We want an articulated all-wheel-drive robotic mower for grounds crews who look after steep lawns: embankments, golf course edges, housing estates. Today they cut these by hand, and people slip. They also don't want to bury a wire round every bed. It has to work alone on wet grass at up to 35 degrees and drive at 0.6 m/s. If any one wheel is on a 50 mm bump, all four should stay on the ground, in turns too. I need a cut at least 200 mm wide, with the height set remotely from 35 mm or lower to 60 mm or higher.

It runs on 18 V and should mow for 2.4 hours on a charge at an average of 60 W, then recharge itself within an hour and a half. Keep it under 20 kg, 1,050 mm long, 620 mm wide and 380 mm high, because it has to go through garden gates and one person has to carry it with one hand. The blades must stop when someone picks it up, runs into it or hits stop. It stays outdoors all season, so IPX4, and it has to pass EN 50636-2-107.

Plan for 8,000 a year. This is a premium product: buyers pay for a machine that doesn't get stuck, but we still have to earn money on it. We do assembly, wiring and final test ourselves. Around us we have the usual suppliers: machine shops, sheet metal and press shops, foundries and die casters, plastics and rubber moulders, extruders, tube benders, spring makers, board assemblers, platers and painters.

# The design

**What the slope asks of the wheels**

I size for 18.1 kg. At 35 degrees the weight pulls downhill with 18.1 x 9.81 x sin 35 = 102 N. Shared by four wheels, that is 25.5 N each: 3.2 Nm on a 252 mm front wheel and 2.7 Nm on a 210 mm rear one. A 42 mm brushless planetary gear motor gives 4.5 Nm rated and 9 Nm peak. If the rear axle slips, each front wheel needs 6.4 Nm, which is peak duty only. Grip is the real limit: the tyres need a friction of tan 35 = 0.70, hence a soft tread with two staggered rows of 5 mm lugs.

**Where the hinge goes**

A hinge midway between the axles is the obvious place. On a cross slope, half the side pull, 51 N, would then act 245 mm behind it, and something would have to hold 12 Nm. I put the steering axis directly over the rear axle, so the side force passes through it.

That also removes the steering motor. The rear wheels steer by their difference in speed. At rated torque the motors offer 2 x 4.5/0.105 x 0.164 = 14 Nm about the axis. With only the rear body's 50 N on the tyres, grip at a friction of 0.70 passes about 5.7 Nm on the level, and only bearings, a seal and a twisting cable resist. The range is 115 degrees each way. At 90 degrees the rear wheels drive the tail round the middle of the front axle.

**Letting the rear body roll under an arm**

One arm reaches over the rear body to a 25 mm hollow spindle in two 6005 bearings. The knuckle round them carries two 12 mm pins, on which the rear body rolls 10 degrees each way. The rear treads are 328 mm apart, so 10 degrees is a 57 mm bump.

In a turn, one rear fender passes under the arm and would hit it. Raising the arm costs height everywhere, so I left it low, which the check below overturns. An eccentric steel cam under the spindle's flange meets a tower on the rear lid and ends the roll toward the arm at 5 to 10 degrees, depending on the steering angle. Up to about 30 degrees of steering the full roll remains.

The rear wheels at peak push with 2 x 9/0.105 = 171 N at the ground. The bearings, 150 and 183 mm up, take 171 x 183/33 = 950 N and 171 x 150/33 = 780 N, well within a 6005's static rating of about 6,500 N.

**The arm, its handle and its feet**

The same 171 N acts 236 mm below the arm's feet: 40 Nm, or about 370 N on each bolt of the pulled row; the four M6 bolts stand in two rows, 54 mm apart. They go into brass inserts in the front lid, with gussets below. The arm is die-cast aluminium with 3.5 mm walls, open below for the cables. A screwed-on plastic handle would put the mower's weight on its screws, so the grip is a bar cast into the arm, 104 mm wide.

**Keeping blades out of reach, and stopping them**

A disc midway between the axles would reach back to 355 mm behind the front axle, where the rear body swings. I put it between the front wheels. Five pivoting blades cut 220 mm, and their tips end 126 mm inside the skirt's rear edge and 105 mm from the wheels. This gives 498 mm over the front wheels.

Picked up by the grip, the rear body hangs on a spring that presses with about 24 N. Its 50 N overcomes this and it drops 3 mm, which weakens the steering magnet's field at its sensor. The shells float on sprung posts, and a magnet under each tells the chassis of a push or a lift. The stop button has a magnet toward each end, so a press on either end counts. A stop signal shorts the motors, which brakes disc and wheels.

**Cutting height without a leak**

The blade motor stands in a cup that slides on two 8 mm rods. An M8 screw lies in the rods' plane, so its force and the rods' friction don't tilt the slide; four bushes take the tilt from the motor's weight, 46 mm away. Its 1.25 mm pitch holds without power. A 190 rpm gear motor through 17:33 gears gives 190 x 17/33 x 1.25/60 = 2 mm/s. A rolling rubber bellows closes the gap between cup and tub.

**Two dry boxes and the cables between them**

Each body has a sealed tub and lid with a 4 mm cord squeezed to 3 mm. No cable passes their walls: each one that leaves a box does so at a sealed M12 socket, and the keys work by magnets through the lid. The 7 mm loom runs along the arm and down the spindle's 18.5 mm bore, where it twists as the mower steers. The satellite antenna needs open sky, so it sits in a pod on the arm, the highest point. The mower backs into its dock, and two bronze strips on the tail take 7 A.

**Pieces and tools for 8,000 a year**

This volume pays for moulds. The shells and their covers are ASA for sunlight; tubs, lids and the cutter's structure are PA6-GF30; wheels are PP-GF30 with the tread moulded over. They have draft and fairly even walls, and slides only where a side hole, groove or pad demands one. Arm, knuckle and drive housings are die-cast in A380, with bearing seats cut afterwards. Blades, skid plate, cam and heat spreader are stamped. Shafts, spindle, lead screw and disc hub are turned; the wheel hubs are sintered; bellows and boot are compression-moulded. Front and rear share one drive unit, wheel hub and hub cap.

Motors, battery, bearings, seals, sockets, receiver and ultrasonic sensors are bought.

**Building it and getting back in**

Drives, battery, main board and cutter go into the front tub, then lid, wheels, front shell, arm and console. The rear body is built separately with its knuckle, and four M5 bolts join it to the arm. The pod goes on top; disc, blades and skid plate come last. Three 12 mm windows in the skid plate let a driver reach the blade screws. A battery change means opening the sealed front chassis, since a hatch would be one more joint to leak.

**Check against the brief**

- 35 degrees: torque met while all four wheels pull evenly, 3.2 Nm, or 3.5 Nm at 20 kg, against 4.5 Nm rated, which leaves 30 N in all for drag in the grass, to be measured; if an axle loses grip, the other works above its rating, for short times only. Grip on wet grass to be tested: the climb alone takes 0.70 and steering adds to it; if it falls short, the tread must change.
- 0.6 m/s: met, 0.66 m/s at the smaller wheels at 60 rpm on 18 V; on a nearly empty pack, to be tested.
- All wheels down on a 50 mm bump: met up to about 25 degrees of steering; missed in tighter turns. At 90 degrees, a bump under the rear wheel beneath the arm rolls the rear body by 8.8 degrees and lifts the hinge by 25 mm, which tips the arm 2.9 degrees toward it: 11.7 degrees in all. The cam leaves 5, enough for 21 mm. The arm must rise, within the 50 mm of height still free, and cam and roll stops must allow 12 degrees; whether the rear shell then clears the skirt is to be checked.
- Cut: met, 220 mm wide for 200, and 30 to 70 mm high for 35 to 60. Remote setting, by the receiver's modem and the height motor, to be tested.
- Working alone without a wire: satellite receiver and ultrasonic sensors are drawn; finding the way with them, also near trees and walls, to be tested.
- 2.4 hours at 60 W: missed once the pack ages, and to be tested; a new pack holds exactly that, 18 V x 8 Ah = 144 Wh, with no reserve. Steady climbing takes 61 W at the wheels alone and shortens it. It needs a 10 Ah pack, whose 180 Wh still give 144 Wh at 80%; to recharge as fast, the dock must then supply 7 x 10/8 = 8.75 A, through 12 A fuses, since the present 10 A ones shouldn't carry over 7.5 A for long.
- Recharge in 90 minutes: 8 Ah / 7 A, or 10 Ah / 8.75 A, is about 70 minutes plus the final taper; to be tested.
- Size and mass: met, about 930 x 550 x 330 mm and 18.1 kg, against 1,050 x 620 x 380 mm and 20 kg; the brakes, straps and larger pack must stay within the 1.9 kg left.
- One-hand carrying: the cast bar is strong enough: 20 kg bends it with at most 196 x 0.104/4 = 5.1 Nm, 19 N/mm² even in a plain 4 x 20 mm strip, and A380 yields at about 160; balance and finger room to be tested.
- Stopping the blades, a season outdoors, EN 50636-2-107 and IPX4: to be tested.
- Cost: not costed, so a profit isn't shown; parts, moulds and assembly must be priced against your selling price, which I still need.

Weak spots: there is no holding brake, and shorted motors may let a stopped mower creep on a steep bank. Each wheel motor needs a spring-applied brake, released by current, for at least 6.4 x 20/18.1 = 7.1 Nm at the wheel, since the other axle may slip and the mower may grow to 20 kg; the rear motors have only 40 mm between them for it, and the current that holds all four open must fit within the 60 W. The shells' post springs hold by a press fit alone, so lifting by a shell needs a test at the tolerance limits. Whatever it shows, slack straps must tie each shell to its tub, strong enough to carry the whole mower. The skid plate isn't meant to carry the mower's weight.

Not yet in the model that follows:

- Brakes and straps: no release without them.
- Changes to arm, cam, roll stops, pack, charging current and fuses: needed just as much.
- The dock: without it the mower can't recharge itself.

design.py (build123d, millimetres) builds the pieces and their assembly, and ends with product, the parts list, where each made piece names the folder of its shop programs. Its other words: bodies: what moves as one, the first standing still; joins: how the copies of a body hold; joints: a tree, each at 0 in the pose drawn; lifted: off the floor for this move; stops: copies that meet at the end of a range; couples: gears, screws, belts and cables; rolls: how it runs on the floor; springs: their two ends; cables: drawn only; order: each copy with the way it comes from, and how far; show: about six seconds of the product at work; along: threaded on before the wire is fixed; slings: cloth or cord fast to two bodies; in_place: wound, tied or threaded where it sits; yearly: how many are made in a year; spec: the ratings, loads, sizes and flows of such a product; drives: what moves each axis; tools: tool points with their payload. Part 1 of 4:

FILE: design.py
import math
from functools import cache

from build123d import *

# Articulated all-wheel-drive robotic mower. x runs forward from the front axle, y to the left, z up from the lawn.

# ---------------------------------------------------------------- axes
FRONT_R, REAR_R = 126, 105  # wheels, over the lugs
FRONT_FACE, REAR_FACE = 249, 181  # outer faces of the wheels from the middle
STEER_X = -490  # rear axle and steering axis
STEER_RANGE = 115  # each way
ROLL_Z, ROLL_RANGE = 158, 10
LIFT_TRAVEL = 3  # the rear body drops by this when the mower is picked up by its grip
DISC_X, CUT_WIDTH = -30, 220  # between the front wheels, so that the blades end 126 inside the skirt
CUT_HIGH, CUT_LOW = 70, 30

WALL, SHELL_WALL, COVER_WALL = 3, 3.3, 2.4
ROOT = WALL / 2  # radius of an inside corner between walls
SEAM = 0.5  # gap between two outer panels
DRAFT = 1
PILOT_S, PILOT_SHORT, PILOT_M, PILOT_L = 2.3, 2.8, 3.3, 3.8  # for thread-forming screws 2.9, 3.5, 4.2 and 4.8
FREE_S, FREE_SHORT, FREE_M, FREE_L = 3.2, 3.9, 4.6, 5.3
ADD, CUT, KEEP, PRIVATE = Mode.ADD, Mode.SUBTRACT, Mode.INTERSECT, Mode.PRIVATE


# ---------------------------------------------------------------- modelling tools
def tan(degrees):
    return math.tan(math.radians(degrees))


def polar(r, angle, x=0, y=0):
    return x + r * math.cos(math.radians(angle)), y + r * math.sin(math.radians(angle))


def both(points):
    """The points and their mirror images in the middle plane; of half an outline, the whole."""
    return [*points, *((p[0], -p[1], *p[2:]) for p in reversed(points))]


def across(points):
    """The same for a sketch whose first size runs across the mower."""
    return [*points, *((-p[0], *p[1:]) for p in reversed(points))]


def sunk(net, depth, closed):
    """The control net of a surface, moved inward by depth. Its end rings stay flat: they move in if closed, or else out."""
    rows, n, moved = len(net), len(net[0]), []
    facing = [[(net[i + 1][(j + 1) % n] - net[i][j]).cross(net[i][(j + 1) % n] - net[i + 1][j]).normalized() for j in range(n)] for i in range(rows - 1)]
    middle = sum(net[1], Vector()) / n
    inward = 1 if sum(f.dot(middle - p) for f, p in zip(facing[0], net[1])) > 0 else -1
    for i, ring in enumerate(net):
        moved.append([])
        for j, p in enumerate(ring):
            near = [facing[k][m] * inward for k in (i - 1, i) if 0 <= k < rows - 1 for m in (j - 1, j)]
            way = sum(near, Vector()).normalized()
            moved[i].append(p + way * (depth / math.sqrt(sum(way.dot(f) for f in near) / len(near))))
    for i, other, shut in ((0, 1, closed[0]), (-1, -2, closed[1])):
        axis = sum((a.cross(b) for a, b in zip(net[i], net[i][1:] + net[i][:1])), Vector()).normalized()
        axis *= math.copysign(1, axis.dot(sum(net[-1 - i], Vector()) - sum(net[i], Vector())))
        level = axis.dot(net[i][0]) + (depth if shut else -depth)
        moved[i] = [p + axis * (level - axis.dot(p)) for p in moved[i]]
    return moved


@cache
def skin(form, depth=0):
    """A smooth, symmetric body, or the room inside it at a depth. form: (ribs, softness of each rib, softness of each ring, closed ends).
    A rib is a line of control points on the left half; equal places on all ribs make a ring. A small softness gives a crease."""
    ribs, round_soft, along_soft, closed = form
    net = [[Vector(p) for p in both(ring)] for ring in zip(*ribs)]
    net = sunk(net, depth, closed) if depth else net
    round_soft, along_soft = (*round_soft, *round_soft[::-1]), (0, *along_soft, 0)

    def span(points, soft, k):
        mix = lambda m: (points[k] * soft[m] + points[m] * soft[k]) / (soft[k] + soft[m])
        return [mix(k - 1), points[k], mix((k + 1) % len(points))]

    arcs = [[span(ring, round_soft, j) for j in range(len(round_soft))] for ring in net]
    faces = [Face.make_bezier_surface([span([ring[j][m] for ring in arcs], along_soft, i) for m in range(3)])
             for i in range(1, len(net) - 1) for j in range(len(round_soft))]
    ends = [Face(Wire([Edge.make_bezier(*arc) for arc in ring])) for ring in (arcs[0], arcs[-1])]
    return Solid(Shell(faces + ends))


def outline(points, grow=0):
    """Corners (u, v) or (u, v, radius) of a rounded polygon, moved outward by grow."""
    corners = [Vector(p[0], p[1]) for p in points]
    turn = math.copysign(1, sum(a.cross(b).Z for a, b in zip(corners, corners[1:] + corners[:1])))
    grown = []
    for k, p in enumerate(points):
        a, b = (corners[k] - corners[k - 1]).normalized(), (corners[(k + 1) % len(points)] - corners[k]).normalized()
        c = corners[k] + Vector(a.Y + b.Y, -a.X - b.X) * (turn * grow / (1 + a.dot(b)))
        r = p[2] if len(p) > 2 else 0
        grown.append((c.X, c.Y, r and max(r + grow * math.copysign(1, a.cross(b).Z * turn), 0.3)))
    return grown


def wire(points, grow=0):
    """A rounded polygon. A radius too large for its corner runs to the middle of the shorter side."""
    points, ends, edges = outline(points, grow), [], []
    for k, (u, v, r) in enumerate(points):
        c = Vector(u, v)
        a, b = (Vector(*points[m % len(points)][:2]) - c for m in (k - 1, k + 1))
        half = math.radians(a.get_angle(b)) / 2
        r = min(r, 0.48 * min(a.length, b.length) * math.tan(half))
        a, b = a.normalized(), b.normalized()
        ends.append((c + a * (r / math.tan(half)), c + (a + b).normalized() * (r / math.sin(half) - r), c + b * (r / math.tan(half))) if r else (c, None, c))
    for (a, m, b), after in zip(ends, ends[1:] + ends[:1]):
        if m is not None:
            edges.append(Edge.make_three_point_arc(a, m, b))
        edges.append(Edge.make_line(b, after[0]))
    return Wire(edges)


def prism(points, start, end, plane=Plane.XY, grow=0, draft=0):
    """A rounded polygon on a plane, extruded from start to end along its normal; with draft it narrows toward end."""
    first = plane * Pos(0, 0, start) * wire(points, grow)
    if not draft:
        return Solid.extrude(Face(first), plane.z_dir * (end - start))
    return Solid.make_loft([first, plane * Pos(0, 0, end) * wire(points, grow - abs(end - start) * tan(draft))], ruled=True)


def rect(u0, u1, v0, v1, r=0):
    return [(u0, v0, r), (u1, v0, r), (u1, v1, r), (u0, v1, r)]


def block(x0, x1, y0, y1, z0, z1, r=0, draft=0):
    return prism(rect(x0, x1, y0, y1, r), z0, z1, draft=draft)


def pin(x, y, start, end, d, draft=DRAFT, plane=Plane.XY):
    """A round boss or core pin, d across at start, that narrows toward end."""
    length = abs(end - start)
    at = Plane(plane.from_local_coords((x, y, start)), x_dir=plane.x_dir, z_dir=plane.z_dir * (1 if end > start else -1))
    return Solid.make_cone(d / 2, d / 2 - length * tan(draft), length, at) if draft else Solid.make_cylinder(d / 2, length, at)


def turned(profile):
    """A profile of (r, z) or (r, z, corner radius), revolved about z."""
    return Solid.revolve(Face(Plane.XZ * wire(profile)), 360, Axis.Z)


def pair(shape):
    return [shape, shape.mirror(Plane.XZ)]


def spokes(shape, count, first=0):
    return [shape.rotate(Axis.Z, first + 360 * k / count) for k in range(count)]


def boss(x, y, start, end, d, draft=DRAFT, plane=Plane.XY):
    """The same, given by its size at the free end."""
    return pin(x, y, start, end, d + 2 * abs(end - start) * tan(draft), draft, plane)


def rims(part, z):
    """The closed lines of edges that lie at a height, longest first."""
    return Wire.combine(part.edges().filter_by_position(Axis.Z, z - 0.01, z + 0.01).filter_by(Plane.XY)).sort_by(SortBy.LENGTH, reverse=True)


def sloped(z, x=0, per_x=0):
    """A plane at height z over x that rises forward by per_x."""
    return Plane((x, 0, z), x_dir=(1, 0, per_x), z_dir=(-per_x, 0, 1))


SIDE = Plane((0, 0, 0), x_dir=(1, 0, 0), z_dir=(0, -1, 0))  # sketches in x, z; offsets run to the right
FRONT = Plane.YZ  # sketches in y, z; offsets run forward


# ---------------------------------------------------------------- outer forms
# Front body. Ribs from the arm's opening round to the nose; along each: hem, bumper, waist, chin, shoulder, cover edge, crest, valley, hood foot, hood top, plateau.
FRONT_FORM = ((
    ((-213, 50, 44), (-212, 50, 80), (-209, 50, 170), (-205, 50, 257), (-190, 50, 283), (-182, 48, 287), (-176, 46, 287), (-170, 44, 287), (-164, 42, 287), (-158, 40, 287), (-150, 34, 286), (-130, 20, 250)),
    ((-211, 114, 44), (-210, 114, 80), (-207, 114, 170), (-203, 115, 257), (-190, 119, 283), (-180, 117, 287), (-173, 112, 287), (-167, 106, 287), (-161, 100, 287), (-155, 92, 287), (-147, 70, 286), (-126, 32, 250)),
    ((-177, 192, 44), (-176, 191, 80), (-173, 189, 170), (-168, 186, 248), (-158, 182, 281), (-149, 176, 286), (-145, 160, 287), (-143, 146, 287), (-141, 132, 287), (-139, 116, 287), (-134, 84, 286), (-116, 40, 250)),
    ((-139, 260, 44), (-138, 259, 80), (-135, 256, 170), (-131, 253, 234), (-124, 247, 276), (-116, 234, 284), (-106, 204, 288), (-98, 172, 287), (-98, 140, 286), (-98, 118, 286), (-98, 88, 284), (-95, 42, 250)),
    ((-78, 273, 44), (-78, 272, 80), (-77, 269, 170), (-76, 266, 236), (-75, 262, 276), (-72, 244, 284), (-68, 206, 290), (-64, 180, 270), (-62, 138, 270), (-62, 118, 284), (-62, 88, 282), (-65, 42, 250)),
    ((-5, 277, 44), (-5, 276, 80), (-5, 274, 170), (-5, 271, 230), (-5, 264, 270), (-5, 244, 281), (-5, 208, 288), (-5, 174, 248), (-5, 134, 246), (-10, 114, 280), (-18, 84, 277), (-35, 40, 250)),
    ((50, 274, 44), (50, 276, 80), (50, 276, 165), (55, 273, 215), (60, 264, 258), (58, 242, 273), (56, 208, 278), (52, 172, 231), (45, 128, 230), (27, 102, 274), (8, 74, 273), (-18, 34, 250)),
    ((92, 268, 44), (92, 273, 80), (92, 276, 160), (97, 274, 195), (108, 264, 236), (110, 240, 255), (106, 208, 259), (92, 170, 221), (80, 116, 222), (48, 84, 270), (23, 59, 271), (-10, 27, 250)),
    ((124, 260, 44), (126, 267, 80), (127, 275, 152), (128, 274, 173), (136, 264, 196), (144, 238, 224), (138, 207, 230), (120, 166, 215), (102, 100, 220), (58, 66, 268), (30, 45, 270), (-6, 20, 250)),
    ((150, 240, 44), (156, 250, 80), (160, 262, 146), (159, 262, 166), (152, 255, 177), (164, 226, 205), (156, 199, 211), (138, 156, 213), (114, 80, 220), (64, 50, 267), (34, 34, 269), (-4, 15, 250)),
    ((184, 184, 44), (197, 190, 76), (201, 196, 130), (199, 196, 152), (186, 192, 167), (184, 178, 204), (172, 164, 210), (152, 128, 215), (121, 56, 222), (67, 34, 267), (36, 23, 269), (-3, 10, 250)),
    ((218, 96, 44), (238, 100, 72), (240, 100, 112), (237, 100, 133), (220, 100, 151), (208, 94, 202), (192, 86, 210), (165, 70, 218), (126, 32, 223), (69, 19, 267), (37, 13, 269), (-2, 6, 250)),
    ((226, 38, 44), (251, 40, 72), (252, 40, 104), (247, 40, 124), (229, 40, 144), (215, 38, 202), (196, 34, 211), (169, 28, 219), (128, 12, 224), (70, 7, 267), (38, 5, 269), (-1, 2, 250)),
), (2, 1, 3, 2, 3, 3, 3, 3, 2, 2, 3, 3, 3), (3, 3, 1, 1, 2, 2, 2, 2, 1, 3), (False, True))

# Skirt round the disc. Along each rib: hem, foot, band, ledge, wall, eave.
SKIRT_FORM = ((
    ((-266, 40, 48), (-266, 40, 86), (-266, 40, 94), (-269, 40, 134), (-249, 32, 145), (-255, 32, 185), (-261, 32, 222), (-265, 32, 230), (-266, 32, 256)),
    ((-263, 96, 48), (-263, 96, 86), (-263, 96, 94), (-264, 96, 133), (-245, 92, 141), (-248, 82, 185), (-250, 72, 222), (-253, 72, 230), (-254, 72, 256)),
    ((-268, 112, 48), (-267, 112, 86), (-262, 112, 94), (-262, 112, 132), (-241, 111, 140), (-241, 100, 185), (-242, 90, 222), (-245, 91, 230), (-246, 91, 256)),
    ((-262, 152, 48), (-261, 152, 86), (-256, 150, 94), (-255, 150, 130), (-209, 121, 141), (-203, 119, 185), (-199, 116, 224), (-202, 116, 231), (-203, 116, 256)),
    ((-247, 195, 48), (-246, 194, 86), (-243, 191, 94), (-243, 189, 127), (-187, 166, 135), (-180, 170, 180), (-175, 168, 220), (-178, 170, 226), (-177, 169, 256)),
    ((-196, 223, 48), (-196, 222, 86), (-195, 220, 94), (-196, 217, 119), (-163, 212, 127), (-152, 220, 172), (-143, 226, 211), (-146, 229, 217), (-144, 228, 256)),
    ((-140, 250, 48), (-140, 249, 86), (-140, 248, 94), (-140, 246, 111), (-139, 236, 120), (-130, 243, 168), (-125, 248, 206), (-127, 253, 212), (-126, 252, 256)),
    ((-90, 262, 48), (-90, 261, 86), (-90, 260, 94), (-90, 258, 106), (-90, 252, 116), (-90, 255, 165), (-90, 257, 202), (-90, 261, 208), (-90, 260, 256)),
    ((-40, 264, 48), (-40, 263, 86), (-40, 262, 94), (-40, 260, 106), (-40, 255, 116), (-40, 257, 165), (-40, 259, 202), (-40, 263, 208), (-40, 262, 256)),
), (6, 1, 1, 1, 3, 4, 3, 3, 1), (1, 1, 1, 1, 6, 1, 1), (False, False))

# Rear body. Ribs from the tail round to the front; along each: hem, ledge, wall, waist, shoulder, cover edge, crest, valley, deck.
REAR_FORM = ((
    ((-663, 36, 48), (-662, 36, 96), (-661, 36, 104), (-659, 36, 160), (-652, 36, 191), (-636, 36, 195), (-620, 32, 197), (-590, 28, 200), (-556, 22, 203), (-515, 10, 190)),
    ((-657, 104, 48), (-656, 104, 96), (-655, 104, 104), (-652, 103, 160), (-645, 100, 190), (-630, 96, 195), (-616, 86, 197), (-588, 70, 200), (-552, 48, 203), (-513, 18, 190)),
    ((-638, 153, 48), (-637, 152, 96), (-636, 151, 104), (-633, 149, 160), (-627, 145, 192), (-617, 140, 203), (-604, 122, 206), (-578, 94, 200), (-544, 62, 203), (-510, 23, 190)),
    ((-597, 194, 48), (-596, 193, 96), (-596, 192, 104), (-594, 190, 160), (-587, 185, 203), (-580, 173, 220), (-574, 150, 224), (-556, 108, 200), (-530, 70, 203), (-504, 26, 190)),
    ((-540, 212, 48), (-540, 211, 96), (-540, 210, 104), (-540, 208, 170), (-540, 202, 217), (-538, 188, 230), (-536, 158, 234), (-526, 114, 200), (-512, 74, 203), (-497, 28, 190)),
    ((-480, 220, 48), (-480, 219, 96), (-480, 218, 104), (-480, 215, 170), (-480, 207, 222), (-480, 188, 233), (-480, 160, 236), (-482, 114, 198), (-486, 75, 202), (-488, 28, 190)),
    ((-425, 215, 48), (-425, 214, 96), (-425, 213, 104), (-425, 211, 165), (-427, 204, 214), (-428, 186, 226), (-430, 158, 229), (-440, 112, 192), (-462, 72, 201), (-481, 26, 190)),
    ((-382, 204, 48), (-383, 203, 96), (-383, 202, 104), (-384, 200, 152), (-392, 195, 190), (-394, 181, 206), (-397, 155, 208), (-410, 108, 184), (-444, 64, 199), (-475, 23, 190)),
    ((-360, 163, 48), (-361, 162, 96), (-364, 162, 104), (-365, 162, 146), (-369, 162, 162), (-376, 156, 178), (-381, 142, 184), (-396, 96, 180), (-433, 54, 198), (-471, 19, 190)),
    ((-328, 146, 48), (-329, 145, 96), (-341, 138, 104), (-343, 137, 144), (-357, 134, 160), (-366, 126, 172), (-375, 108, 176), (-391, 74, 180), (-426, 40, 197), (-468, 14, 190)),
    ((-318, 50, 48), (-319, 50, 96), (-333, 50, 104), (-336, 50, 144), (-352, 48, 163), (-361, 46, 172), (-371, 40, 176), (-388, 28, 180), (-422, 16, 197), (-466, 6, 190)),
), (3, 3, 3, 2, 3, 3, 3, 2, 2, 2, 4), (1, 1, 2, 2, 2, 2, 3, 3), (False, True))

# Rear bumper. Along each rib: hem, ledge, band, step, wall.
TAIL_FORM = ((
    ((-646, 24, 60), (-679, 24, 114), (-668, 24, 123), (-667, 24, 131), (-658, 24, 137), (-657, 24, 186)),
    ((-645, 52, 60), (-677, 52, 114), (-666, 52, 123), (-665, 52, 131), (-656, 50, 137), (-655, 50, 186)),
    ((-643, 74, 60), (-674, 74, 114), (-664, 74, 123), (-663, 74, 161), (-654, 70, 167), (-653, 70, 186)),
    ((-637, 112, 60), (-665, 114, 114), (-656, 110, 123), (-656, 110, 160), (-648, 108, 166), (-647, 108, 186)),
    ((-622, 158, 60), (-638, 162, 114), (-633, 150, 123), (-633, 150, 158), (-630, 149, 164), (-629, 149, 186)),
    ((-596, 174, 60), (-600, 178, 114), (-600, 159, 123), (-600, 158, 156), (-600, 157, 164), (-600, 156, 186)),
    ((-560, 177, 60), (-560, 181, 114), (-560, 164, 123), (-560, 163, 156), (-560, 160, 164), (-560, 159, 186)),
), (3, 1, 1, 3, 2, 3, 1), (1, 1, 1, 1), (False, False))

# Link arm. Ribs run lengthwise from the seat's tail to the fork: along the top, its edge, the crease and the lower edge.
ARM_FORM = ((
    ((-561, 5, 227), (-556, 14, 228), (-540, 22, 228), (-516, 26, 228), (-494, 28, 228), (-454, 28, 281), (-400, 28, 289), (-330, 28, 291), (-250, 32, 292), (-205, 40, 291), (-176, 42, 289)),
    ((-561, 12, 227), (-555, 30, 228), (-539, 47, 228), (-516, 60, 228), (-494, 64, 228), (-456, 55, 279), (-400, 54, 287), (-330, 58, 289), (-250, 74, 290), (-205, 96, 288), (-176, 100, 287)),
    ((-561, 17, 224), (-556, 36, 225), (-540, 55, 225), (-516, 68, 225), (-490, 72, 225), (-447, 70, 267), (-400, 69, 270), (-330, 73, 270), (-250, 88, 270), (-205, 109, 270), (-176, 112, 270)),
    ((-561, 26, 200), (-557, 40, 200), (-541, 58, 200), (-516, 70, 200), (-490, 74, 200), (-447, 75, 200), (-400, 74, 200), (-330, 77, 200), (-250, 92, 200), (-205, 113, 200), (-176, 116, 200)),
), (6, 1, 1, 0.1), (2, 2, 2, 1, 1.5, 3, 3, 3, 2), (True, False))


def pod_form(*rings, soft, nose=((0.95, 0.75), (1, 0.3))):
    """The pod's plan is a rounded shield; a ring is its back, its front, its half width, and its height at back and front."""
    plan = ((0, 0.34), (0.07, 0.81), (0.3, 1.03), (0.68, 1), *nose)
    ribs = tuple(tuple((x0 + u * (x1 - x0), v * half, z0 + (z1 - z0) * max(0, u - 0.68) / 0.32) for x0, x1, half, z0, z1 in rings) for u, v in plan)
    return ribs, (3, 1, 3, 3, 1, 3), soft, (False, True)


POD_RIM = 299
POD_LID_FORM = pod_form((-585, -410, 80, 296, 296), (-584, -411, 79, 304, 304), (-578, -417, 74, 306, 306), (-566, -438, 62, 322, 317), (-540, -474, 32, 330, 330), (-518, -498, 9, 330.5, 330.5), soft=(1, 1, 2, 3))
POD_TRAY_FORM = pod_form((-585, -410, 80, 301, 301), (-584, -411, 79, 291, 291), (-579, -416, 74, 290, 290), (-576, -420, 71, 275, 287), (-566, -448, 62, 274, 283), (-560, -470, 55, 274, 274), soft=(1, 1, 1, 1))
POD_NECK_FORM = pod_form((-571, -456, 62, 276, 276), (-570, -466, 61, 258, 264), (-548, -492, 54, 233, 235), (-544, -500, 51, 228, 228), soft=(1, 0.4), nose=((0.97, 0.77), (1, 0.35)))


# ---------------------------------------------------------------- front shell
FRONT_ARCH = [(-131, 30), (-151, 120, 300), (-139, 184, 150), (-86, 250, 40), (24, 238, 600), (94, 224, 80), (129, 174, 150), (140, 112, 300), (135, 30)]
SKIRT_SEAM = sloped(221, -110, -0.22)
BUMPER_SEAM = Plane((126, 0, 0), x_dir=(0, 1, 0), z_dir=(1, 0, -0.18))
BUMPER_EDGE = across([(34, 119, 8), (84, 149, 8), (300, 172), (300, 20)])
FRONT_COVER = both([(160, 55, 6), (232, 86), (206, 196), (159, 232, 14), (130, 239, 40), (16, 236, 10), (-9, 251, 10), (-62, 249, 3), (-74, 238, 3), (-108, 229, 40), (-152, 166, 12), (-164, 100)])
CONSOLE_GAP = both([(62, 24, 60), (48, 72, 70), (0, 102, 150), (-90, 108, 900), (-280, 117)])
BROW_Z, SINK = 197, COVER_WALL + 0.4  # the cover's lower edge over the lamps; depth of its bed in the shell
LAMP_BAY = [(144, 228, 4), (192, 82, 4), (260, 96, 4), (190, 250, 4)]
LAMP_FLOOR = 185
LAMP_AT, LAMP_TURN, LAMP_LENGTH = (174, 153), 18, 116
SONAR_X, SONAR_Y, SONAR_Z = 6, 146, 259
SONAR_HOOD = [(-70, 126, 2), (SONAR_X + 10, 126, 3), (SONAR_X + 10, 164, 3), (-70, 172, 2)]
FRONT_POSTS = both([(108, 150), (-94, 170)])
FRONT_JOINT, POST_HEIGHT = 168, 37  # top of the tub; a post from its foot to the shell's seat
FRONT_BALL = FRONT_JOINT + POST_HEIGHT
FRONT_MAGNET, FRONT_MAGNET_Z = (104, 0), 194  # for the lift and collision sensor
FRONT_COVER_SCREWS = both([(140, 102, 203), (112, 212, 234), (-20, 204, 268), (-122, 132, 270), (100, 36, 226)])  # x, y, height of the boss's end
BUMPER_SCREWS = both([(178, 76, 112), (143, 184, 140)])  # x, y, top of the lug
SKIRT_SCREWS = both([(-146, 134, 226), (-128, 184, 220)])
SONAR_LEADS, LAMP_LEADS = both([(-26, 146)]), both([(167, 151)])  # holes for the sensors' and lamps' leads
LUG, WELL_FLOOR, GROMMET_D = 2.6, 2.5, 16


def well(x, y, floor, d, top=300):
    """A drafted pocket sunk from above, d across at its floor."""
    return boss(x, y, top, floor, d, 1)


def bed(form, plan, floor, grow, depth):
    """What a top cover takes out of its shell, down to a depth under the skin."""
    return prism(plan, 300, floor, grow=grow, draft=1) - skin(form, depth)


def cover_bosses(places):
    return [boss(x, y, 300, z, 7.6, 0.6) for x, y, z in places]


def cover_pilots(places, depth=11.6, pilot=PILOT_M):
    return [pin(x, y, z - 1, z + depth, pilot + 0.1, 0.5) for x, y, z in places]


def shell_seats(cover_screws, posts, ball, lugs, free=FREE_M):
    """Wells in a shell for its cover's bosses, its grommets and the lugs below it: their walls, and their hollows."""
    walls, hollows = [], []
    for x, y, z in cover_screws:
        walls.append(well(x, y, z - WELL_FLOOR, 13.4))
        hollows += [well(x, y, z, 9.4), pin(x, y, z + 1, z - 4, free + 0.1, 0.5)]
    for x, y in posts:
        walls.append(well(x, y, ball - 3, 26.4))
        hollows += [well(x, y, ball, 22), pin(x, y, ball + 1, ball - 4, GROMMET_D + 0.1, 0.5)]
    for x, y, z in lugs:
        walls += [well(x, y, z + 12, 12.4), boss(x, y, z + 13, z, 8.6)]
        hollows += [well(x, y, z + 14.5, 8), pin(x, y, z - 1, z + 16, PILOT_M + 0.1, 0.5)]
    return walls, hollows


def magnet_seat(x, y, z, depth, core=8.4):
    return [pin(x, y, z - 1, z + 3, 10.05, 0), pin(x, y, z + 2, z + depth, core, 0.6)]


def front_arches():
    return pair(prism(FRONT_ARCH, 200, 300, SIDE))


def lugs(places, back):
    """Flanged tongues from a bumper's wall to its screws; back is where they start."""
    def section(x, y, z, grow, leg):
        half = [(11 + grow, z + grow), (11 + grow, z - leg), (9 - grow, z - leg), (9 - grow, z - LUG - grow)]
        return FRONT * Pos(y, 0, x) * wire(across(half))
    tongues = []
    for x, y, z in places:
        tip, slope = x + math.copysign(7, x - back), tan(0.55)
        tongues.append(Solid.make_loft([section(back, y, z, abs(back - x) * slope, 5 + abs(back - x) * 0.1), section(tip, y, z, -7 * slope, 3.5)], ruled=True))
    return tongues


def lug_holes(places):
    return [pin(x, y, z + 1, z - LUG - 1, FREE_M, 0) for x, y, z in places]


def make_front_shell():
    walls, hollows = shell_seats(FRONT_COVER_SCREWS, FRONT_POSTS, FRONT_BALL, BUMPER_SCREWS + SKIRT_SCREWS)
    spared = [pin(x, y, 100, 300, 34, 0) for x, y in FRONT_POSTS] + [pin(x, y, 100, 300, 18, 0) for x, y, _ in BUMPER_SCREWS + SKIRT_SCREWS]
    with BuildPart() as room:
        add(skin(FRONT_FORM, SHELL_WALL))
        add(bed(FRONT_FORM, FRONT_COVER, BROW_Z - 3.2, SEAM + 2.8, SINK + SHELL_WALL), mode=CUT)
        add([*pair(prism(LAMP_BAY, 230, LAMP_FLOOR - 2.6, grow=3.8, draft=1)), *walls, boss(*FRONT_MAGNET, 260, FRONT_MAGNET_Z, 13.6)], mode=CUT)
    with BuildPart() as shell:
        add(skin(FRONT_FORM))
        add(bed(FRONT_FORM, FRONT_COVER, BROW_Z - SEAM, SEAM, SINK), mode=CUT)
        add([*pair(prism(LAMP_BAY, 230, LAMP_FLOOR, grow=1, draft=1)), *hollows], mode=CUT)
        add(room.part, mode=CUT)
        add([*(pin(x, y, 300, 170, 9, 0.6) for x, y in SONAR_LEADS), *(boss(x, y, 220, LAMP_FLOOR - 5, 6, 5) for x, y in LAMP_LEADS), *(hole & skin(FRONT_FORM, SINK + 2.6) for hole in magnet_seat(*FRONT_MAGNET, FRONT_MAGNET_Z, 60))], mode=CUT)
        add([prism(CONSOLE_GAP, 300, 180, grow=4.5, draft=0.6), *front_arches(), block(-145, 126, -300, 300, 20, 100),
             prism(rect(-150, 8, -300, 300), -260, 0, SKIRT_SEAM) - spared, prism(BUMPER_EDGE, -40, 200, BUMPER_SEAM) - spared], mode=CUT)
    return shell.part


def sonar_hoods(depth):
    """The two scoops that hold the ultrasonic sensors."""
    return pair(prism(SONAR_HOOD, 232, 290, grow=-depth, draft=8) - prism(rect(-120, 60, 0, 200), -depth, 60, sloped(270, SONAR_X, -0.1)))


def sonar_windows():
    return pair(prism(rect(SONAR_Y - 11, SONAR_Y + 11, SONAR_Z - 6, SONAR_Z + 6, 3), SONAR_X + 14, SONAR_X, FRONT, 0.12, 0.5))


def front_cover_blank():
    with BuildPart() as room:
        add(skin(FRONT_FORM, COVER_WALL))
        add(sonar_hoods(COVER_WALL))
        add([prism(CONSOLE_GAP, 300, 240, grow=3.4, draft=1.6) & prism(rect(-155, 300, -200, 200), 0, 60, sloped(265, 0, -0.08), draft=-20), *cover_bosses(FRONT_COVER_SCREWS)], mode=CUT)
    with BuildPart() as cover:
        add(skin(FRONT_FORM))
        add(sonar_hoods(0))
        add(prism(FRONT_COVER, 300, BROW_Z, draft=1), mode=KEEP)
        add(room.part, mode=CUT)
        add([prism(CONSOLE_GAP, 300, 180, draft=0.6), *cover_pilots(FRONT_COVER_SCREWS)], mode=CUT)
    return cover.part


def make_front_cover():
    with BuildPart() as cover:
        add(front_cover_blank())
        add(sonar_windows(), mode=CUT)
    return cover.part


def front_bumper_blank():
    with BuildPart() as bumper:
        add(skin(FRONT_FORM))
        add(prism(BUMPER_EDGE, -20, 200, BUMPER_SEAM, -SEAM), mode=KEEP)
        add(skin(FRONT_FORM, SHELL_WALL) - lugs(BUMPER_SCREWS, 256), mode=CUT)
        add([*front_arches(), prism(rect(-60, 200, -300, 300), -60, 0, sloped(72, 138, -0.03))], mode=CUT)
    return bumper.part


def make_front_bumper():
    with BuildPart() as bumper:
        add(front_bumper_blank())
        add(lug_holes(BUMPER_SCREWS), mode=CUT)
    return bumper.part


def skirt_blank():
    pockets = pair(prism(rect(143, 198, 182, 213, 4), -230, -140, FRONT, 1, 1))
    with BuildPart() as skirt:
        add(skin(SKIRT_FORM))
        add(Compound(pockets) - skin(SKIRT_FORM, 1.4), mode=CUT)
        add(skin(SKIRT_FORM, WALL) - [lug & skin(SKIRT_FORM, 1.8) for lug in lugs(SKIRT_SCREWS, -230)], mode=CUT)
        add([*front_arches(), block(-104, 0, -300, 300, 20, 300), prism(rect(-220, 100, -300, 300), -SEAM, 60, SKIRT_SEAM), prism(rect(-96, 0, -130, 130), 0, 60, sloped(231, -204, 0.012)),
             prism(rect(-200, 200, -300, 300), -40, 0, sloped(59, -200, -0.012)), prism(rect(-104, 104, 40, 67, 3), -300, -240, FRONT, draft=1)], mode=CUT)
    return skirt.part


def make_skirt():
    with BuildPart() as skirt:
        add(skirt_blank())
        add(lug_holes(SKIRT_SCREWS), mode=CUT)
    return skirt.part


LENS_HEIGHT, LENS_DEPTH, LENS_BACK, LENS_WALL = 11, 8, 4, 1.2
LENS_PLAN = rect(-LAMP_LENGTH / 2, LAMP_LENGTH / 2, -LENS_HEIGHT / 2, LENS_HEIGHT / 2, 3)
LAMP_BOARD_SIZE, LAMP_BOARD_T, LAMP_LEDGE = (LAMP_LENGTH - 5, LENS_HEIGHT - 3), 1, 0.6


def lens_mouth():
    return prism(LENS_PLAN, -LENS_BACK, 0, grow=-LENS_WALL, draft=1)


def make_lamp_lens():
    """The board lies on a ledge at z = 0, and the mouth behind it is poured full of resin."""
    long, high = LAMP_BOARD_SIZE
    with BuildPart() as lens:
        add(prism(LENS_PLAN, -LENS_BACK, LENS_DEPTH, draft=1))
        fillet(lens.edges().group_by(Axis.Z)[-1], 2)
        add([lens_mouth(), prism(rect(-long / 2, long / 2, -high / 2, high / 2, 1.6), 0, LENS_DEPTH - 2, grow=-LAMP_LEDGE, draft=1)], mode=CUT)
        fillet(rims(lens, LENS_DEPTH - 2)[-1].edges(), 0.8)
    return lens.part


def make_lamp_potting():
    long, high = LAMP_BOARD_SIZE
    with BuildPart() as resin:
        add(lens_mouth())
        add(block(-long / 2, long / 2, -high / 2, high / 2, -LAMP_BOARD_T, 1), mode=CUT)
    return resin.part


# ---------------------------------------------------------------- rear shell
REAR_ARCH = [(-590, 100), (-586, 161), (-562, 193, 50), (-490, 204, 250), (-414, 190, 70), (-386, 162), (-380, 100)]
REAR_HEM = [(-700, 30), (-700, 161), (-371.5, 161.5), (-364.5, 132, 80), (-359.5, 60), (-300, 60), (-300, 30)]  # the skirt's edge doesn't curl back
REAR_SEAM = 170
REAR_COVER = both([(-357, 50, 200), (-360, 126, 40), (-373, 154, 8), (-402, 174, 60), (-472, 174, 8), (-488, 190, 8), (-543, 190, 3), (-552, 176, 3), (-594, 164, 40), (-623, 116, 6), (-612, 92, 6), (-550, 78, 60), (-505, 50)])
NECK_D = 128  # opening round the knuckle
REAR_POSTS = both([(-556, 128), (-432, 128)])
REAR_JOINT = 147  # top of the tub
REAR_BALL = REAR_JOINT + POST_HEIGHT
REAR_MAGNET, REAR_MAGNET_Z = (-586, 0), 163
REAR_COVER_SCREWS = both([(-520, 156, 216), (-455, 156, 216), (-400, 56, 169.5)])
TAIL_SCREWS, TAIL_SIDE_SCREWS = both([(-634, 60, 166)]), both([(-600, 124, 160)])
TONGUE_SLOPE = 0.12
TONGUE_TOP = sloped(220, -648, TONGUE_SLOPE)
TONGUE_FOOT, TONGUE_HEAD = rect(-651, -572, -46, 46, 6), rect(-647, -579, -33, 33, 4)
TONGUE_RIBS = ((38.2, 3.5, (-634, -581)), (40.4, 8.5, (-645, -578)))  # half width, depth under the top, ends
CONTACT_Y, CONTACT_WIDTH, CONTACT_ENDS, CONTACT_T, CONTACT_LEDGE = 26, 8, (-641, -586), 0.8, 0.7


def tongue(depth):
    """The charging tongue on the tail."""
    body = Solid.make_loft([Pos(0, 0, 184 - depth) * wire(TONGUE_FOOT, -depth), Pos(0, 0, 232) * wire(TONGUE_HEAD, -depth)], ruled=True)
    return body - prism(rect(-20, 100, -60, 60), -depth, 30, TONGUE_TOP)


def tongue_ribs():
    """Two steps along each flank, under the contact."""
    return [s for y, drop, ends in TONGUE_RIBS for s in pair(prism(rect(*ends, 30, y, 2), 190, 230, draft=1) - prism(rect(-20, 100, -60, 60), -drop, 30, TONGUE_TOP))]


def make_rear_shell():
    walls, hollows = shell_seats(REAR_COVER_SCREWS, REAR_POSTS, REAR_BALL, TAIL_SIDE_SCREWS, FREE_SHORT)
    spared = [pin(x, y, 100, 300, 18, 0) for x, y, _ in TAIL_SCREWS + TAIL_SIDE_SCREWS + REAR_COVER_SCREWS]
    with BuildPart() as room:
        add(skin(REAR_FORM, WALL))
        add(tongue(WALL + 0.6))
        add(bed(REAR_FORM, REAR_COVER, 150, SEAM + 2.8, SINK + 2.6), mode=CUT)
        add([*walls, *(boss(x, y, 215, z, 8.6) for x, y, z in TAIL_SCREWS), boss(*REAR_MAGNET, 240, REAR_MAGNET_Z, 13.6, 0.6)], mode=CUT)
    with BuildPart() as shell:
        add(skin(REAR_FORM))
        add([tongue(0), *tongue_ribs()])
        add(bed(REAR_FORM, REAR_COVER, 154, SEAM, SINK), mode=CUT)
        add([*hollows, *(pin(x, y, z - 1, z + 23, PILOT_M + 0.1, 0.5) for x, y, z in TAIL_SCREWS), *magnet_seat(*REAR_MAGNET, REAR_MAGNET_Z, 60)], mode=CUT)
        add(room.part, mode=CUT)
        add([pin(STEER_X, 0, 240, 160, NECK_D + 1), *pair(prism(REAR_ARCH, 168, 300, SIDE)), prism(REAR_HEM, -300, 300, SIDE) - spared,
             prism(across([(153, REAR_SEAM, 3), (159, 100)]), -700, -600, FRONT) - spared], mode=CUT)
        add(pair(prism(rect(-10, 90, CONTACT_Y - CONTACT_WIDTH / 2 - 1.5, 50), -CONTACT_LEDGE, 5, TONGUE_TOP)), mode=CUT)
        add([s for x in CONTACT_ENDS for s in pair(block(x - 0.4 - 2 * (x > -600), x + 0.4 + 2 * (x < -600), CONTACT_Y - 4, CONTACT_Y + 4, 214 + 6 * (x > -600), 235))], mode=CUT)
    return shell.part


def make_rear_cover():
    with BuildPart() as cover:
        add(skin(REAR_FORM))
        add(prism(REAR_COVER, 300, 156, draft=1), mode=KEEP)
        add(skin(REAR_FORM, COVER_WALL) - cover_bosses(REAR_COVER_SCREWS), mode=CUT)
        add([pin(STEER_X, 0, 240, 160, NECK_D + 4), *cover_pilots(REAR_COVER_SCREWS, 8.2, PILOT_SHORT)], mode=CUT)
    return cover.part


def rear_bumper_blank():
    keep = [(-700, 75), (-620, 75.8, 10), (-608, 77, 4), (-610, 112), (-607, 116), (-604, 160.5), (-621.5, 160.5), (-622, REAR_SEAM - SEAM), (-700, REAR_SEAM - SEAM)]
    with BuildPart() as bumper:
        add(skin(TAIL_FORM))
        add(prism(keep, -200, 200, SIDE), mode=KEEP)
        add(skin(TAIL_FORM, WALL), mode=CUT)
        add([lug & skin(TAIL_FORM, 1.5) for lug in lugs(TAIL_SCREWS + TAIL_SIDE_SCREWS, -680)])
    return bumper.part


def make_rear_bumper():
    with BuildPart() as bumper:
        add(rear_bumper_blank())
        add(lug_holes(TAIL_SCREWS + TAIL_SIDE_SCREWS), mode=CUT)
    return bumper.part


# ---------------------------------------------------------------- link arm and pod
ARM_WALL, ARM_EDGE, SEAT_TOP, SEAT_PAD = 3.5, 257, 228, 221.5
ARM_HEM = [(-600, 150), (-600, 220), (-457, 220), (-434, 253, 14), (-400, ARM_EDGE, 200), (-150, ARM_EDGE), (-150, 150)]
HAND_HOLE = rect(-250, -150, -63, 63, 8)
ARM_FRONT, FOOT_Z, FOOT_Y = -176, 236, 80
ARM_BOLTS = both([(-162, FOOT_Y), (-108, FOOT_Y)])
SPINDLE_BOLTS = [polar(20, 45 + 90 * k, STEER_X) for k in range(4)]
NECK_SCREWS = both([(-532, 14), (-516, 34)])
GRIP_COVER = both([(-225, 61), (-330, 50, 300), (-416, 46, 8)])
GRIP_SCREWS = both([(-392, 30, 274), (-280, 36, 276)])
BELLY_SCREWS, BELLY_Z, BELLY_WELL = both([(-410, 48), (-305, 51)]), 257.5, 4  # the heads are sunk, clear of the rear fenders
SPINDLE_PILOT, STOP_PIN_R, STOP_PIN = 26, 25.5, 8  # pilot and pin locate and clock the spindle
ARM_RIBS = (-365, -325)
# The mower is carried by a bar that is cast under the grip cover's nose. The fingers curl up behind it, and the cables pass below
GRIP_LOW, GRIP_TOP, GRIP_HALF, GRIP_WALL = 267, 287, 52, 4
GRIP_BAR = [(-252, GRIP_LOW), (-252, GRIP_TOP), (-239.2, GRIP_TOP, 7), (-237.8, GRIP_LOW + 2.5), (-234.6, GRIP_LOW + 2.5), (-234.8, GRIP_LOW, 2)]
FINGER_ROOM = [(-260, 260), (-260, GRIP_TOP - GRIP_WALL), (-243, GRIP_TOP - GRIP_WALL, 2), (-242, GRIP_LOW, 2.5), (-230, GRIP_LOW), (-230, 260)]


def grip_span(section, half, draft):
    """A section drawn out across the grip, with drafted ends."""
    return prism(section, -half - 1, half + 1, SIDE) & block(-270, -220, -half, half, GRIP_LOW - 1, GRIP_TOP + 1, draft=draft)


def make_link_arm():
    walls, hollows = shell_seats(GRIP_SCREWS, [], 0, [])
    foot, sole = (rect(ARM_FRONT - back, -96, FOOT_Y - 10, FOOT_Y + 13, r) for back, r in ((4.4, 2), (2.5, 5)))
    gusset = [(-206, 287), (-204, 270), (ARM_FRONT - 5, FOOT_Z + 3), (ARM_FRONT - 2.5, FOOT_Z + 3), (ARM_FRONT - 3, 286)]
    keel = prism([(-256, 260), (-250, 249), (-232, 243), (-190, 243), (-184, 260)], -69, 69, SIDE)
    face = lambda depth, lean: prism([(ARM_FRONT - 1 - depth - lean, 300), (ARM_FRONT - 1 - depth + lean, 230), (-150, 230), (-150, 300)], -130, 130, SIDE)
    with BuildPart() as room:
        add(skin(ARM_FORM, ARM_WALL))
        add(prism(GRIP_COVER, 300, 270, grow=4, draft=2) - skin(ARM_FORM, SINK + 3), mode=CUT)
        add([prism(HAND_HOLE, 300, 230, grow=4.5, draft=1.5), face(4, 1), *walls, boss(STEER_X, 0, 290, SEAT_PAD, 68, 1.5), *(boss(x, y, 226, 217, 9, 3) for x, y in NECK_SCREWS),
             *(boss(x, y, 295, BELLY_Z + BELLY_WELL, 9, 2) for x, y in BELLY_SCREWS), *(prism(rect(x - 1.8, x + 1.8, -90, 90), 295, 274, draft=2) for x in ARM_RIBS)], mode=CUT)
    with BuildPart() as leg:
        add(prism(foot, ARM_EDGE, FOOT_Z, draft=2))
        add([prism(sole, 270, FOOT_Z + 4, grow=-2.8, draft=1.5), prism([(-156, ARM_EDGE + 1), (-90, 246), (-90, 270), (-156, 270)], -130, 130, SIDE),
             *(pin(x, y, FOOT_Z + 5, FOOT_Z - 1, 7, 3) for x, y in ARM_BOLTS[:2])], mode=CUT)
        add(prism(rect(-212, -170, FOOT_Y - 1.2, FOOT_Y + 4.2), 290, FOOT_Z, draft=1.5) & prism(gusset, -130, 130, SIDE))
    with BuildPart() as arm:
        add(skin(ARM_FORM))
        add(prism(GRIP_COVER, 300, 270, grow=SEAM, draft=2) - skin(ARM_FORM, SINK), mode=CUT)
        add([prism(HAND_HOLE, 300, 230, grow=0.5, draft=1.5), face(0, 1), *hollows, boss(STEER_X, 0, 290, SEAT_TOP - 0.5, 60, 1.5), prism(rect(STEER_X + 22, STEER_X + 36, -9, 9, 1), 233, 290, draft=-5)], mode=CUT)
        add(room.part, mode=CUT)
        add(prism(ARM_HEM, -150, 150, SIDE) - [keel, pin(STEER_X, 0, 210, 290, 76, 0), *(pin(x, y, 210, 230, 14, 0) for x, y in NECK_SCREWS)], mode=CUT)
        add(pair(leg.part))
        add(grip_span(GRIP_BAR, GRIP_HALF, 1.5))
        add([block(-262, -243, -GRIP_HALF - 2, GRIP_HALF + 2, 240, GRIP_LOW, draft=3), grip_span(FINGER_ROOM, GRIP_HALF - GRIP_WALL, 3)], mode=CUT)
        add([pin(STEER_X, 0, 229, 220, SPINDLE_PILOT + 1, 3), pin(STEER_X + STOP_PIN_R, 0, 220, 229, STOP_PIN + 0.5, 1.5), *(pin(x, y, 229, 220, 6.2, 3) for x, y in SPINDLE_BOLTS), *(pin(x, y, 229, 216, 3.8, 1.5) for x, y in NECK_SCREWS),
             *(pin(x, y, BELLY_Z, BELLY_Z + BELLY_WELL + 12, 3.9, 1.5) for x, y in BELLY_SCREWS)], mode=CUT)
    return arm.part


def grip_nose(depth):
    return prism([(-430, 200), (-430, 300), (-262, 300), (-262, 293.5 - depth), (-236 - depth, 291.5 - depth, 12 - depth), (-230 - depth, 200)], -80, 80, SIDE)


def make_grip_cover():
    with BuildPart() as cover:
        add(skin(ARM_FORM))
        add(prism(GRIP_COVER, 300, 270, draft=2), mode=KEEP)
        add(grip_nose(0), mode=KEEP)
        add((skin(ARM_FORM, COVER_WALL) & grip_nose(COVER_WALL)) - cover_bosses(GRIP_SCREWS), mode=CUT)
        add(cover_pilots(GRIP_SCREWS), mode=CUT)
    return cover.part


def make_belly_cover():
    """Closes the arm from below, over the loom."""
    top = [(-455, 222), (-433, 253.5, 14), (-418, BELLY_Z), (-296, BELLY_Z), (-256, 244)]
    below = [(-256.8, 241.6), (-296.5, BELLY_Z - 2.5), (-417.5, BELLY_Z - 2.5), (-431, 251.5, 12), (-452, 222)]
    with BuildPart() as cover:
        add(prism(top + below, -70, 70, SIDE))
        add(prism(both([(-250, 60), (-470, 62)]), 260, 215, draft=1), mode=KEEP)
        add([boss(x, y, BELLY_Z - 1, BELLY_Z + BELLY_WELL, 14) for x, y in BELLY_SCREWS])
        add([hole for x, y in BELLY_SCREWS for hole in (pin(x, y, 265, 250, FREE_M + 0.2), boss(x, y, 250, BELLY_Z + BELLY_WELL - WELL_FLOOR, 9.4))], mode=CUT)
    return cover.part


POD_WALL, TRAY_FLOOR = 2.5, 274
TRAY_SCREWS = both([(-553, 34), (-488, 42)])
RECEIVER_X, RECEIVER_Z = -506, 290
RECEIVER_SCREWS = both([(RECEIVER_X - 30, 22), (RECEIVER_X + 30, 22)])
POD_LIGHT_X, POD_LIGHT_Z, POD_LIGHT_BAY = -565.5, 266, 12  # floor of the light's recess, its height, and its half width
NECK_CHEEK = [(-546, 224), (-546, 229), (-506, 250), (-468, 262), (-450, 262), (-450, 224)]
CATCH_XS, CATCH_Y, CATCH_Z, CATCH_WIDTH = (-535, -478), 65, 284.5, 2.8  # four tabs of the lid snap over nibs in the tray


def pod_light_hole():
    """The recess, and the hole in its floor."""
    return prism(rect(-POD_LIGHT_BAY, POD_LIGHT_BAY, 250, TRAY_FLOOR + 2, 1.5), POD_LIGHT_X - 12, POD_LIGHT_X, FRONT, draft=2) + pin(0, POD_LIGHT_Z, POD_LIGHT_X - 1, POD_LIGHT_X + 6, 8.15, 0.6, FRONT)


def pod_neck_blank():
    bay = POD_LIGHT_BAY + POD_WALL
    with BuildPart() as room:
        add(skin(POD_NECK_FORM, POD_WALL))
        add([*(boss(x, y, 225, TRAY_FLOOR, 8.4) for x, y in TRAY_SCREWS), block(-580, POD_LIGHT_X + POD_WALL + 0.4, -bay, bay, 245, 280, 3, 1)], mode=CUT)
    with BuildPart() as neck:
        add(skin(POD_NECK_FORM))
        add(room.part, mode=CUT)
        add([cheek - skin(POD_NECK_FORM, 0.8) for cheek in pair(prism(NECK_CHEEK, 30, 80, SIDE))], mode=CUT)
        add([block(-600, -400, -90, 90, TRAY_FLOOR, 290), block(-600, -400, -90, 90, 220, SEAT_TOP), prism(rect(-514, -462, -22, 22, 10), 280, 220, grow=1, draft=1), block(-560, -538.5, -26, 26, 220, 236, 2, 1)], mode=CUT)
        add([*(pin(x, y, 260, 220, FREE_M + 0.6, 0.5) for x, y in NECK_SCREWS), *(pin(x, y, TRAY_FLOOR + 1, 229, PILOT_M + 0.2, 0.5) & skin(POD_NECK_FORM, POD_WALL - 0.3) for x, y in TRAY_SCREWS)], mode=CUT)
    return neck.part


def make_pod_neck():
    with BuildPart() as neck:
        add(pod_neck_blank())
        add(pod_light_hole(), mode=CUT)
    return neck.part

def pod_tray_blank():
    lead_in = prism([(CATCH_Y - 2, CATCH_Z - 0.5), (CATCH_Y + 1, CATCH_Z + 5), (CATCH_Y - 2, CATCH_Z + 5)], -600, -400, FRONT)
    nibs = [s for x in CATCH_XS for s in pair(block(x - CATCH_WIDTH / 2, x + CATCH_WIDTH / 2, CATCH_Y - 1.1, 76, 272, CATCH_Z + 3.6, draft=0.5) - lead_in)]
    with BuildPart() as tray:
        add(skin(POD_TRAY_FORM))
        add(skin(POD_TRAY_FORM, POD_WALL) - [*nibs, *(boss(x, y, 270, RECEIVER_Z, 6) for x, y in RECEIVER_SCREWS)], mode=CUT)
        add([block(-600, -400, -90, 90, POD_RIM, 310), pin(RECEIVER_X, 0, 280, 270, 16), *(pin(x, y, 280, 270, FREE_M + 0.1, 0.5) for x, y in TRAY_SCREWS),
             *(pin(x, y, RECEIVER_Z + 1, RECEIVER_Z - 11, PILOT_S + 0.1, 0.5) for x, y in RECEIVER_SCREWS)], mode=CUT)
    return tray.part


def nib_windows():
    """They form the nibs' sloping undersides, and drain the tray."""
    side = [(CATCH_Y - 3.1, 270), (CATCH_Y + 0.9, 270), (CATCH_Y + 0.1, CATCH_Z - 0.15), (CATCH_Y - 2.2, CATCH_Z - 0.15 + 2.3 * tan(30))]
    half = CATCH_WIDTH / 2 + 1.2
    return [s for x in CATCH_XS for s in pair(prism(side, x - half, x + half, FRONT) & block(x - half, x + half, 50, 80, 270, 290, draft=3))]


def make_pod_tray():
    with BuildPart() as tray:
        add(pod_tray_blank())
        add(nib_windows(), mode=CUT)
    return tray.part


def pod_lid_blank():
    outside = block(-600, -400, -90, 90, 305, 340) - skin(POD_LID_FORM, 1.2)
    with BuildPart() as lid:
        add(skin(POD_LID_FORM))
        add([skin(POD_LID_FORM, POD_WALL), block(-600, -400, -90, 90, 280, POD_RIM)], mode=CUT)
        add([s for x in CATCH_XS for s in pair(block(x - 5.5, x + 5.5, CATCH_Y - 2.3, CATCH_Y + 0.1, 316, CATCH_Z - 3, draft=0.5) - outside)])
    return lid.part


def tab_windows():
    """Those of the left side."""
    return [prism(rect(x - CATCH_WIDTH / 2 - 0.1, x + CATCH_WIDTH / 2 + 0.1, CATCH_Z, CATCH_Z + 4.2), -115, 5 - CATCH_Y, SIDE) for x in CATCH_XS]


def make_pod_lid():
    with BuildPart() as lid:
        add(pod_lid_blank())
        add([s for window in tab_windows() for s in pair(window)], mode=CUT)
    return lid.part


# ---------------------------------------------------------------- console
DOME_TOP, CONSOLE_FLOOR, CONSOLE_WALL = 226, 262, 2.5  # dome: the front lid's top
CONSOLE_FORM = ((
    ((-215, 60, 238), (-214, 60, 280), (-211, 58, 288), (-200, 50, 288), (-196, 46, 262), (-192, 42, 262)),
    ((-210, 104, 238), (-209, 102, 280), (-206, 98, 288), (-196, 68, 288), (-192, 62, 262), (-188, 58, 262)),
    ((-130, 103, 238), (-130, 101, 278), (-130, 96, 286), (-130, 69, 286), (-130, 62, 262), (-130, 58, 262)),
    ((-60, 101, 238), (-60, 99, 273), (-60, 93, 281), (-62, 68, 281), (-64, 60, 262), (-64, 56, 262)),
    ((0, 95, 238), (-1, 93, 266), (-4, 87, 275), (-14, 62, 275), (-18, 54, 262), (-20, 51, 262)),
    ((40, 68, 238), (39, 66, 260), (35, 62, 269), (14, 42, 271), (8, 36, 262), (5, 34, 262)),
    ((54, 22, 238), (52, 22, 258), (47, 21, 267), (24, 14, 269), (17, 12, 262), (14, 11, 262)),
), (1, 1, 3, 3, 3, 2, 2), (1, 1, 1, 1), (False, True))
CONSOLE_BACK = ARM_FRONT + 2
CONSOLE_SCREWS = both([(-116, 44)]) + [(-14, 0)]
KEY_X, KEY_D, KEY_TOP = -87, 40, 271
KEY_HOLE = 37.4
STOP_X, STOP_TOP, STOP_TRAVEL, STOP_STEM_Y, STOP_BUSH = -155, 276, 4, 46, 250
STOP_SPRING = (0.7, 9.8, STOP_TOP - 2.2 - CONSOLE_FLOOR)  # wire, outside, fitted length
# Both keys work by magnets, through the top of the sealed lid; the stop button has one near each end
STOP_MAGNET_Y, KEY_MAGNET_Z = 30, DOME_TOP + STOP_TRAVEL + 1
KEYPAD_X, KEYPAD_Z = -121, DOME_TOP - WALL - 2  # the board's back
KEYPAD_SCREWS = both([(-136, 29), (-96, 29)])
PANEL_FRONT, PANEL_T = 10, 1.5
TOE, TOE_WIDTH, TOE_TOP = 2.6, 10, CONSOLE_FLOOR - CONSOLE_WALL - 0.1
PANEL = both([(PANEL_FRONT, 12, 30), (2, 32, 30), (-20, 48, 80), (-70, 54, 300), (-135, 55, 4)])


def make_console():
    with BuildPart() as room:
        add(skin(CONSOLE_FORM, CONSOLE_WALL))
        add([*(well(x, y, DOME_TOP + 10, 14, 265) for x, y in CONSOLE_SCREWS), *(boss(STOP_X, y, 265, STOP_BUSH, 11.6) for y in (-STOP_STEM_Y, STOP_STEM_Y))], mode=CUT)
    with BuildPart() as console:
        add(skin(CONSOLE_FORM))
        add(room.part, mode=CUT)
        add([well(x, y, DOME_TOP + 10, 13.8, 261) for x, y in CONSOLE_SCREWS])
        add([prism([(-230, 200), (CONSOLE_BACK + 5.4, 200), (CONSOLE_BACK - 0.6, 300), (-230, 300)], -120, 120, SIDE), pin(KEY_X, 0, 265, 255, KEY_HOLE), *pair(pin(STOP_X, STOP_MAGNET_Y, 265, 255, 17)),
             block(PANEL_FRONT - TOE - 2.6, PANEL_FRONT + 0.15, -TOE_WIDTH / 2 - 0.2, TOE_WIDTH / 2 + 0.2, 263, 257, draft=0.5)], mode=CUT)
        add([*(well(x, y, DOME_TOP + 12.5, 9.6, 265) for x, y in CONSOLE_SCREWS), *(pin(x, y, 240, 230, FREE_M + 0.1, 0.5) for x, y in CONSOLE_SCREWS),
             *(pin(STOP_X, y, 263, 249, 8.1, 0.5) for y in (-STOP_STEM_Y, STOP_STEM_Y))], mode=CUT)
    return console.part


def make_console_panel():
    """It hides the console's screws. Its toe slides under the console's floor, and the start key locks it."""
    x, low = PANEL_FRONT, TOE_TOP - 1.6
    with BuildPart() as panel:
        add(prism(PANEL, CONSOLE_FLOOR, CONSOLE_FLOOR + PANEL_T, draft=2))
        add(prism([(x - 2, CONSOLE_FLOOR), (x, CONSOLE_FLOOR), (x + 0.05, TOE_TOP), (x + TOE - 1, TOE_TOP), (x + TOE, TOE_TOP - 0.6), (x + TOE - 0.05, low), (x - 1.9, low)], -TOE_WIDTH / 2, TOE_WIDTH / 2, SIDE))
        add(pin(KEY_X, 0, 265, 260, KEY_HOLE, 0), mode=CUT)
    return panel.part


def make_start_key():
    """A soft key that snaps through panel and console like a grommet. Its crown gives, and the hollow stem brings a magnet down to the lid."""
    r, high, neck, under = KEY_D / 2, KEY_TOP - CONSOLE_FLOOR, KEY_HOLE / 2 + 0.1, -CONSOLE_WALL
    low = KEY_MAGNET_Z - CONSOLE_FLOOR
    with BuildPart() as key:
        add(turned([(0, high - 2), (10, high - 2, 2), (12, high, 2), (r - 2, high, 2), (r, PANEL_T + 1.2), (r, PANEL_T), (neck, PANEL_T), (neck, under), (neck + 0.6, under), (neck - 0.6, under - 2.5),
                    (neck - 1.5, under - 2.5), (neck - 1.6, PANEL_T), (r - 3.8, high - 2), (12.8, high - 2), (10.8, high - 4), (5.1, high - 4), (4.6, low),
                    (2.9, low), (2.9, low + 3), (2.6, low + 3), (2.2, high - 4), (0, high - 4)]))
    return key.part


def make_stop_button():
    plan, low = rect(-16, 16, -56, 56, 6), CONSOLE_FLOOR + STOP_TRAVEL - STOP_TOP
    with BuildPart() as button:
        add(prism(plan, low, 0, draft=6))
        fillet(button.edges().group_by(Axis.Z)[-1], 2.5)
        add(prism(plan, low - 1, -2.2, grow=-2, draft=6), mode=CUT)
        fillet(rims(button, -2.2)[0].edges(), 1.1)
        add(pair(boss(0, STOP_MAGNET_Y, -2, KEY_MAGNET_Z - STOP_TOP, 12.8, 0.5)))
        fillet(button.edges(Select.NEW), 1.1)
        add(pair(boss(0, STOP_STEM_Y, -2, STOP_BUSH - STOP_TOP, 7.2, 0.5)))
        add([*pair(pin(0, STOP_STEM_Y, STOP_BUSH - STOP_TOP - 1, -3, PILOT_M + 0.1, 0.5)), *(s for hole in magnet_seat(0, STOP_MAGNET_Y, KEY_MAGNET_Z - STOP_TOP, STOP_TOP - KEY_MAGNET_Z - 2.4, 9.2) for s in pair(hole))], mode=CUT)
    return button.part


# ---------------------------------------------------------------- wheels (z outward from the outer face)
FRONT_WHEEL, REAR_WHEEL = (FRONT_R, 102, 85, 20), (REAR_R, 85.5, 73, 16)  # radius, trim's radius, notch's radius, lugs in a row
TREAD, LUG_HEIGHT, TYRE_WALL = 34, 5, 2.4
HUB_TOP, HUB_SEAT, HEX = -15.5, -33, 12
HUB_HEX, HUB_FLANGE_D, HUB_FLANGE_T = 19, 34, 3
HUB_OUTSIDE, HUB_BORE = HUB_HEX + 0.08, HEX + 0.06
TRIM_WALL, TRIM_FLAT = 2, 48
TRIM_FACE = HUB_TOP + TRIM_WALL
CAP_R, LOBE_R, CAP_TOP, CAP_WALL, HOOK_WIDTH = 35, 47, 3, 1.8, 7
CAP_HOOK = [(LOBE_R + 0.15, TRIM_FACE + 1), (LOBE_R + 0.2, HUB_TOP - 0.1), (LOBE_R + 0.9, HUB_TOP - 0.1), (LOBE_R - 0.4, HUB_TOP - 3), (LOBE_R - 1.4, HUB_TOP - 3), (LOBE_R - 1.75, TRIM_FACE + 1)]


def notch(trim_r, notch_r):
    flare = 0.36 * (trim_r - notch_r) + 0.085 * trim_r
    return [(notch_r, -10, 2), (trim_r + 6, -12 - flare * 1.25), (trim_r + 6, 12 + flare * 1.25), (notch_r, 10, 2)]


def tyre_bed(rim):
    """Where wheel and tyre meet: a step in the outer face, and the rim."""
    return [(rim - 4, 0), (rim - 3.9, -1.4), (rim - 0.6, -1.4), (rim, -TREAD)]


def wheel(r, trim_r, notch_r, _):
    rim, seat, pocket = r - LUG_HEIGHT - TYRE_WALL, HUB_SEAT + HUB_FLANGE_T, HUB_FLANGE_D / 2 + 0.8
    with BuildPart() as wheel:
        add(turned([(0, HUB_TOP), (14, HUB_TOP), (14.2, seat + 3), (pocket + 2.8, seat + 3), (pocket + 2.9, 3 - TREAD), (trim_r - 4, 3 - TREAD, 2), (trim_r - 3, -3.2), (trim_r + 0.6, -3.2), (trim_r + 0.8, 0), *tyre_bed(rim),
                    (rim - 3, -TREAD), (rim - 3.5, -3.6, 2), (trim_r + 4.6, -3.6, 3), (trim_r, -8.4, 3), (trim_r - 0.9, -TREAD, 3), (0, -TREAD)]))
        corner, inside = notch(trim_r, notch_r), turned([(0, -TREAD), (trim_r - 2, -TREAD), (trim_r - 2, -5), (trim_r + 2, -5), (trim_r + 2, 1), (0, 1)])
        add(spokes(prism(corner, 1 - TREAD, 0, grow=0.5, draft=1) & inside, 3, 90))
        add(spokes(prism(corner, -TREAD - 1, -3, grow=-2.6, draft=1) & pin(0, 0, -TREAD - 2, 1, 2 * trim_r + 4, 1), 3, 90), mode=CUT)
        rib = across([(1, -21.5), (1.2, 3 - TREAD, 1.2), (3.8, 3 - TREAD), (3.8, 2 - TREAD)])
        add(spokes(prism(rib, 12, trim_r - 2.5, FRONT), 6) + spokes(prism(rib, 12, notch_r + 1, FRONT), 3, 90))
        add([prism(hexagon(HUB_HEX), HUB_SEAT, HUB_TOP + 1), boss(0, 0, -TREAD - 1, seat, 2 * pocket, 2), prism(hexagon(HUB_HEX + 1.6), seat - 0.2, seat + 0.9, draft=45)], mode=CUT)
    return wheel.part


def make_wheel_hub():
    """The nut clamps it against the shaft's shoulder, steel on steel. It is pressed into the wheel, and wheel and trim lie between its flange and the washer."""
    seat = HUB_SEAT + HUB_FLANGE_T
    with BuildPart() as hub:
        add([pin(0, 0, HUB_SEAT, seat, HUB_FLANGE_D, 0), prism(hexagon(HUB_OUTSIDE), seat, TRIM_FACE)])
        add(prism(hexagon(HUB_BORE), HUB_SEAT - 1, TRIM_FACE + 1), mode=CUT)
    return hub.part
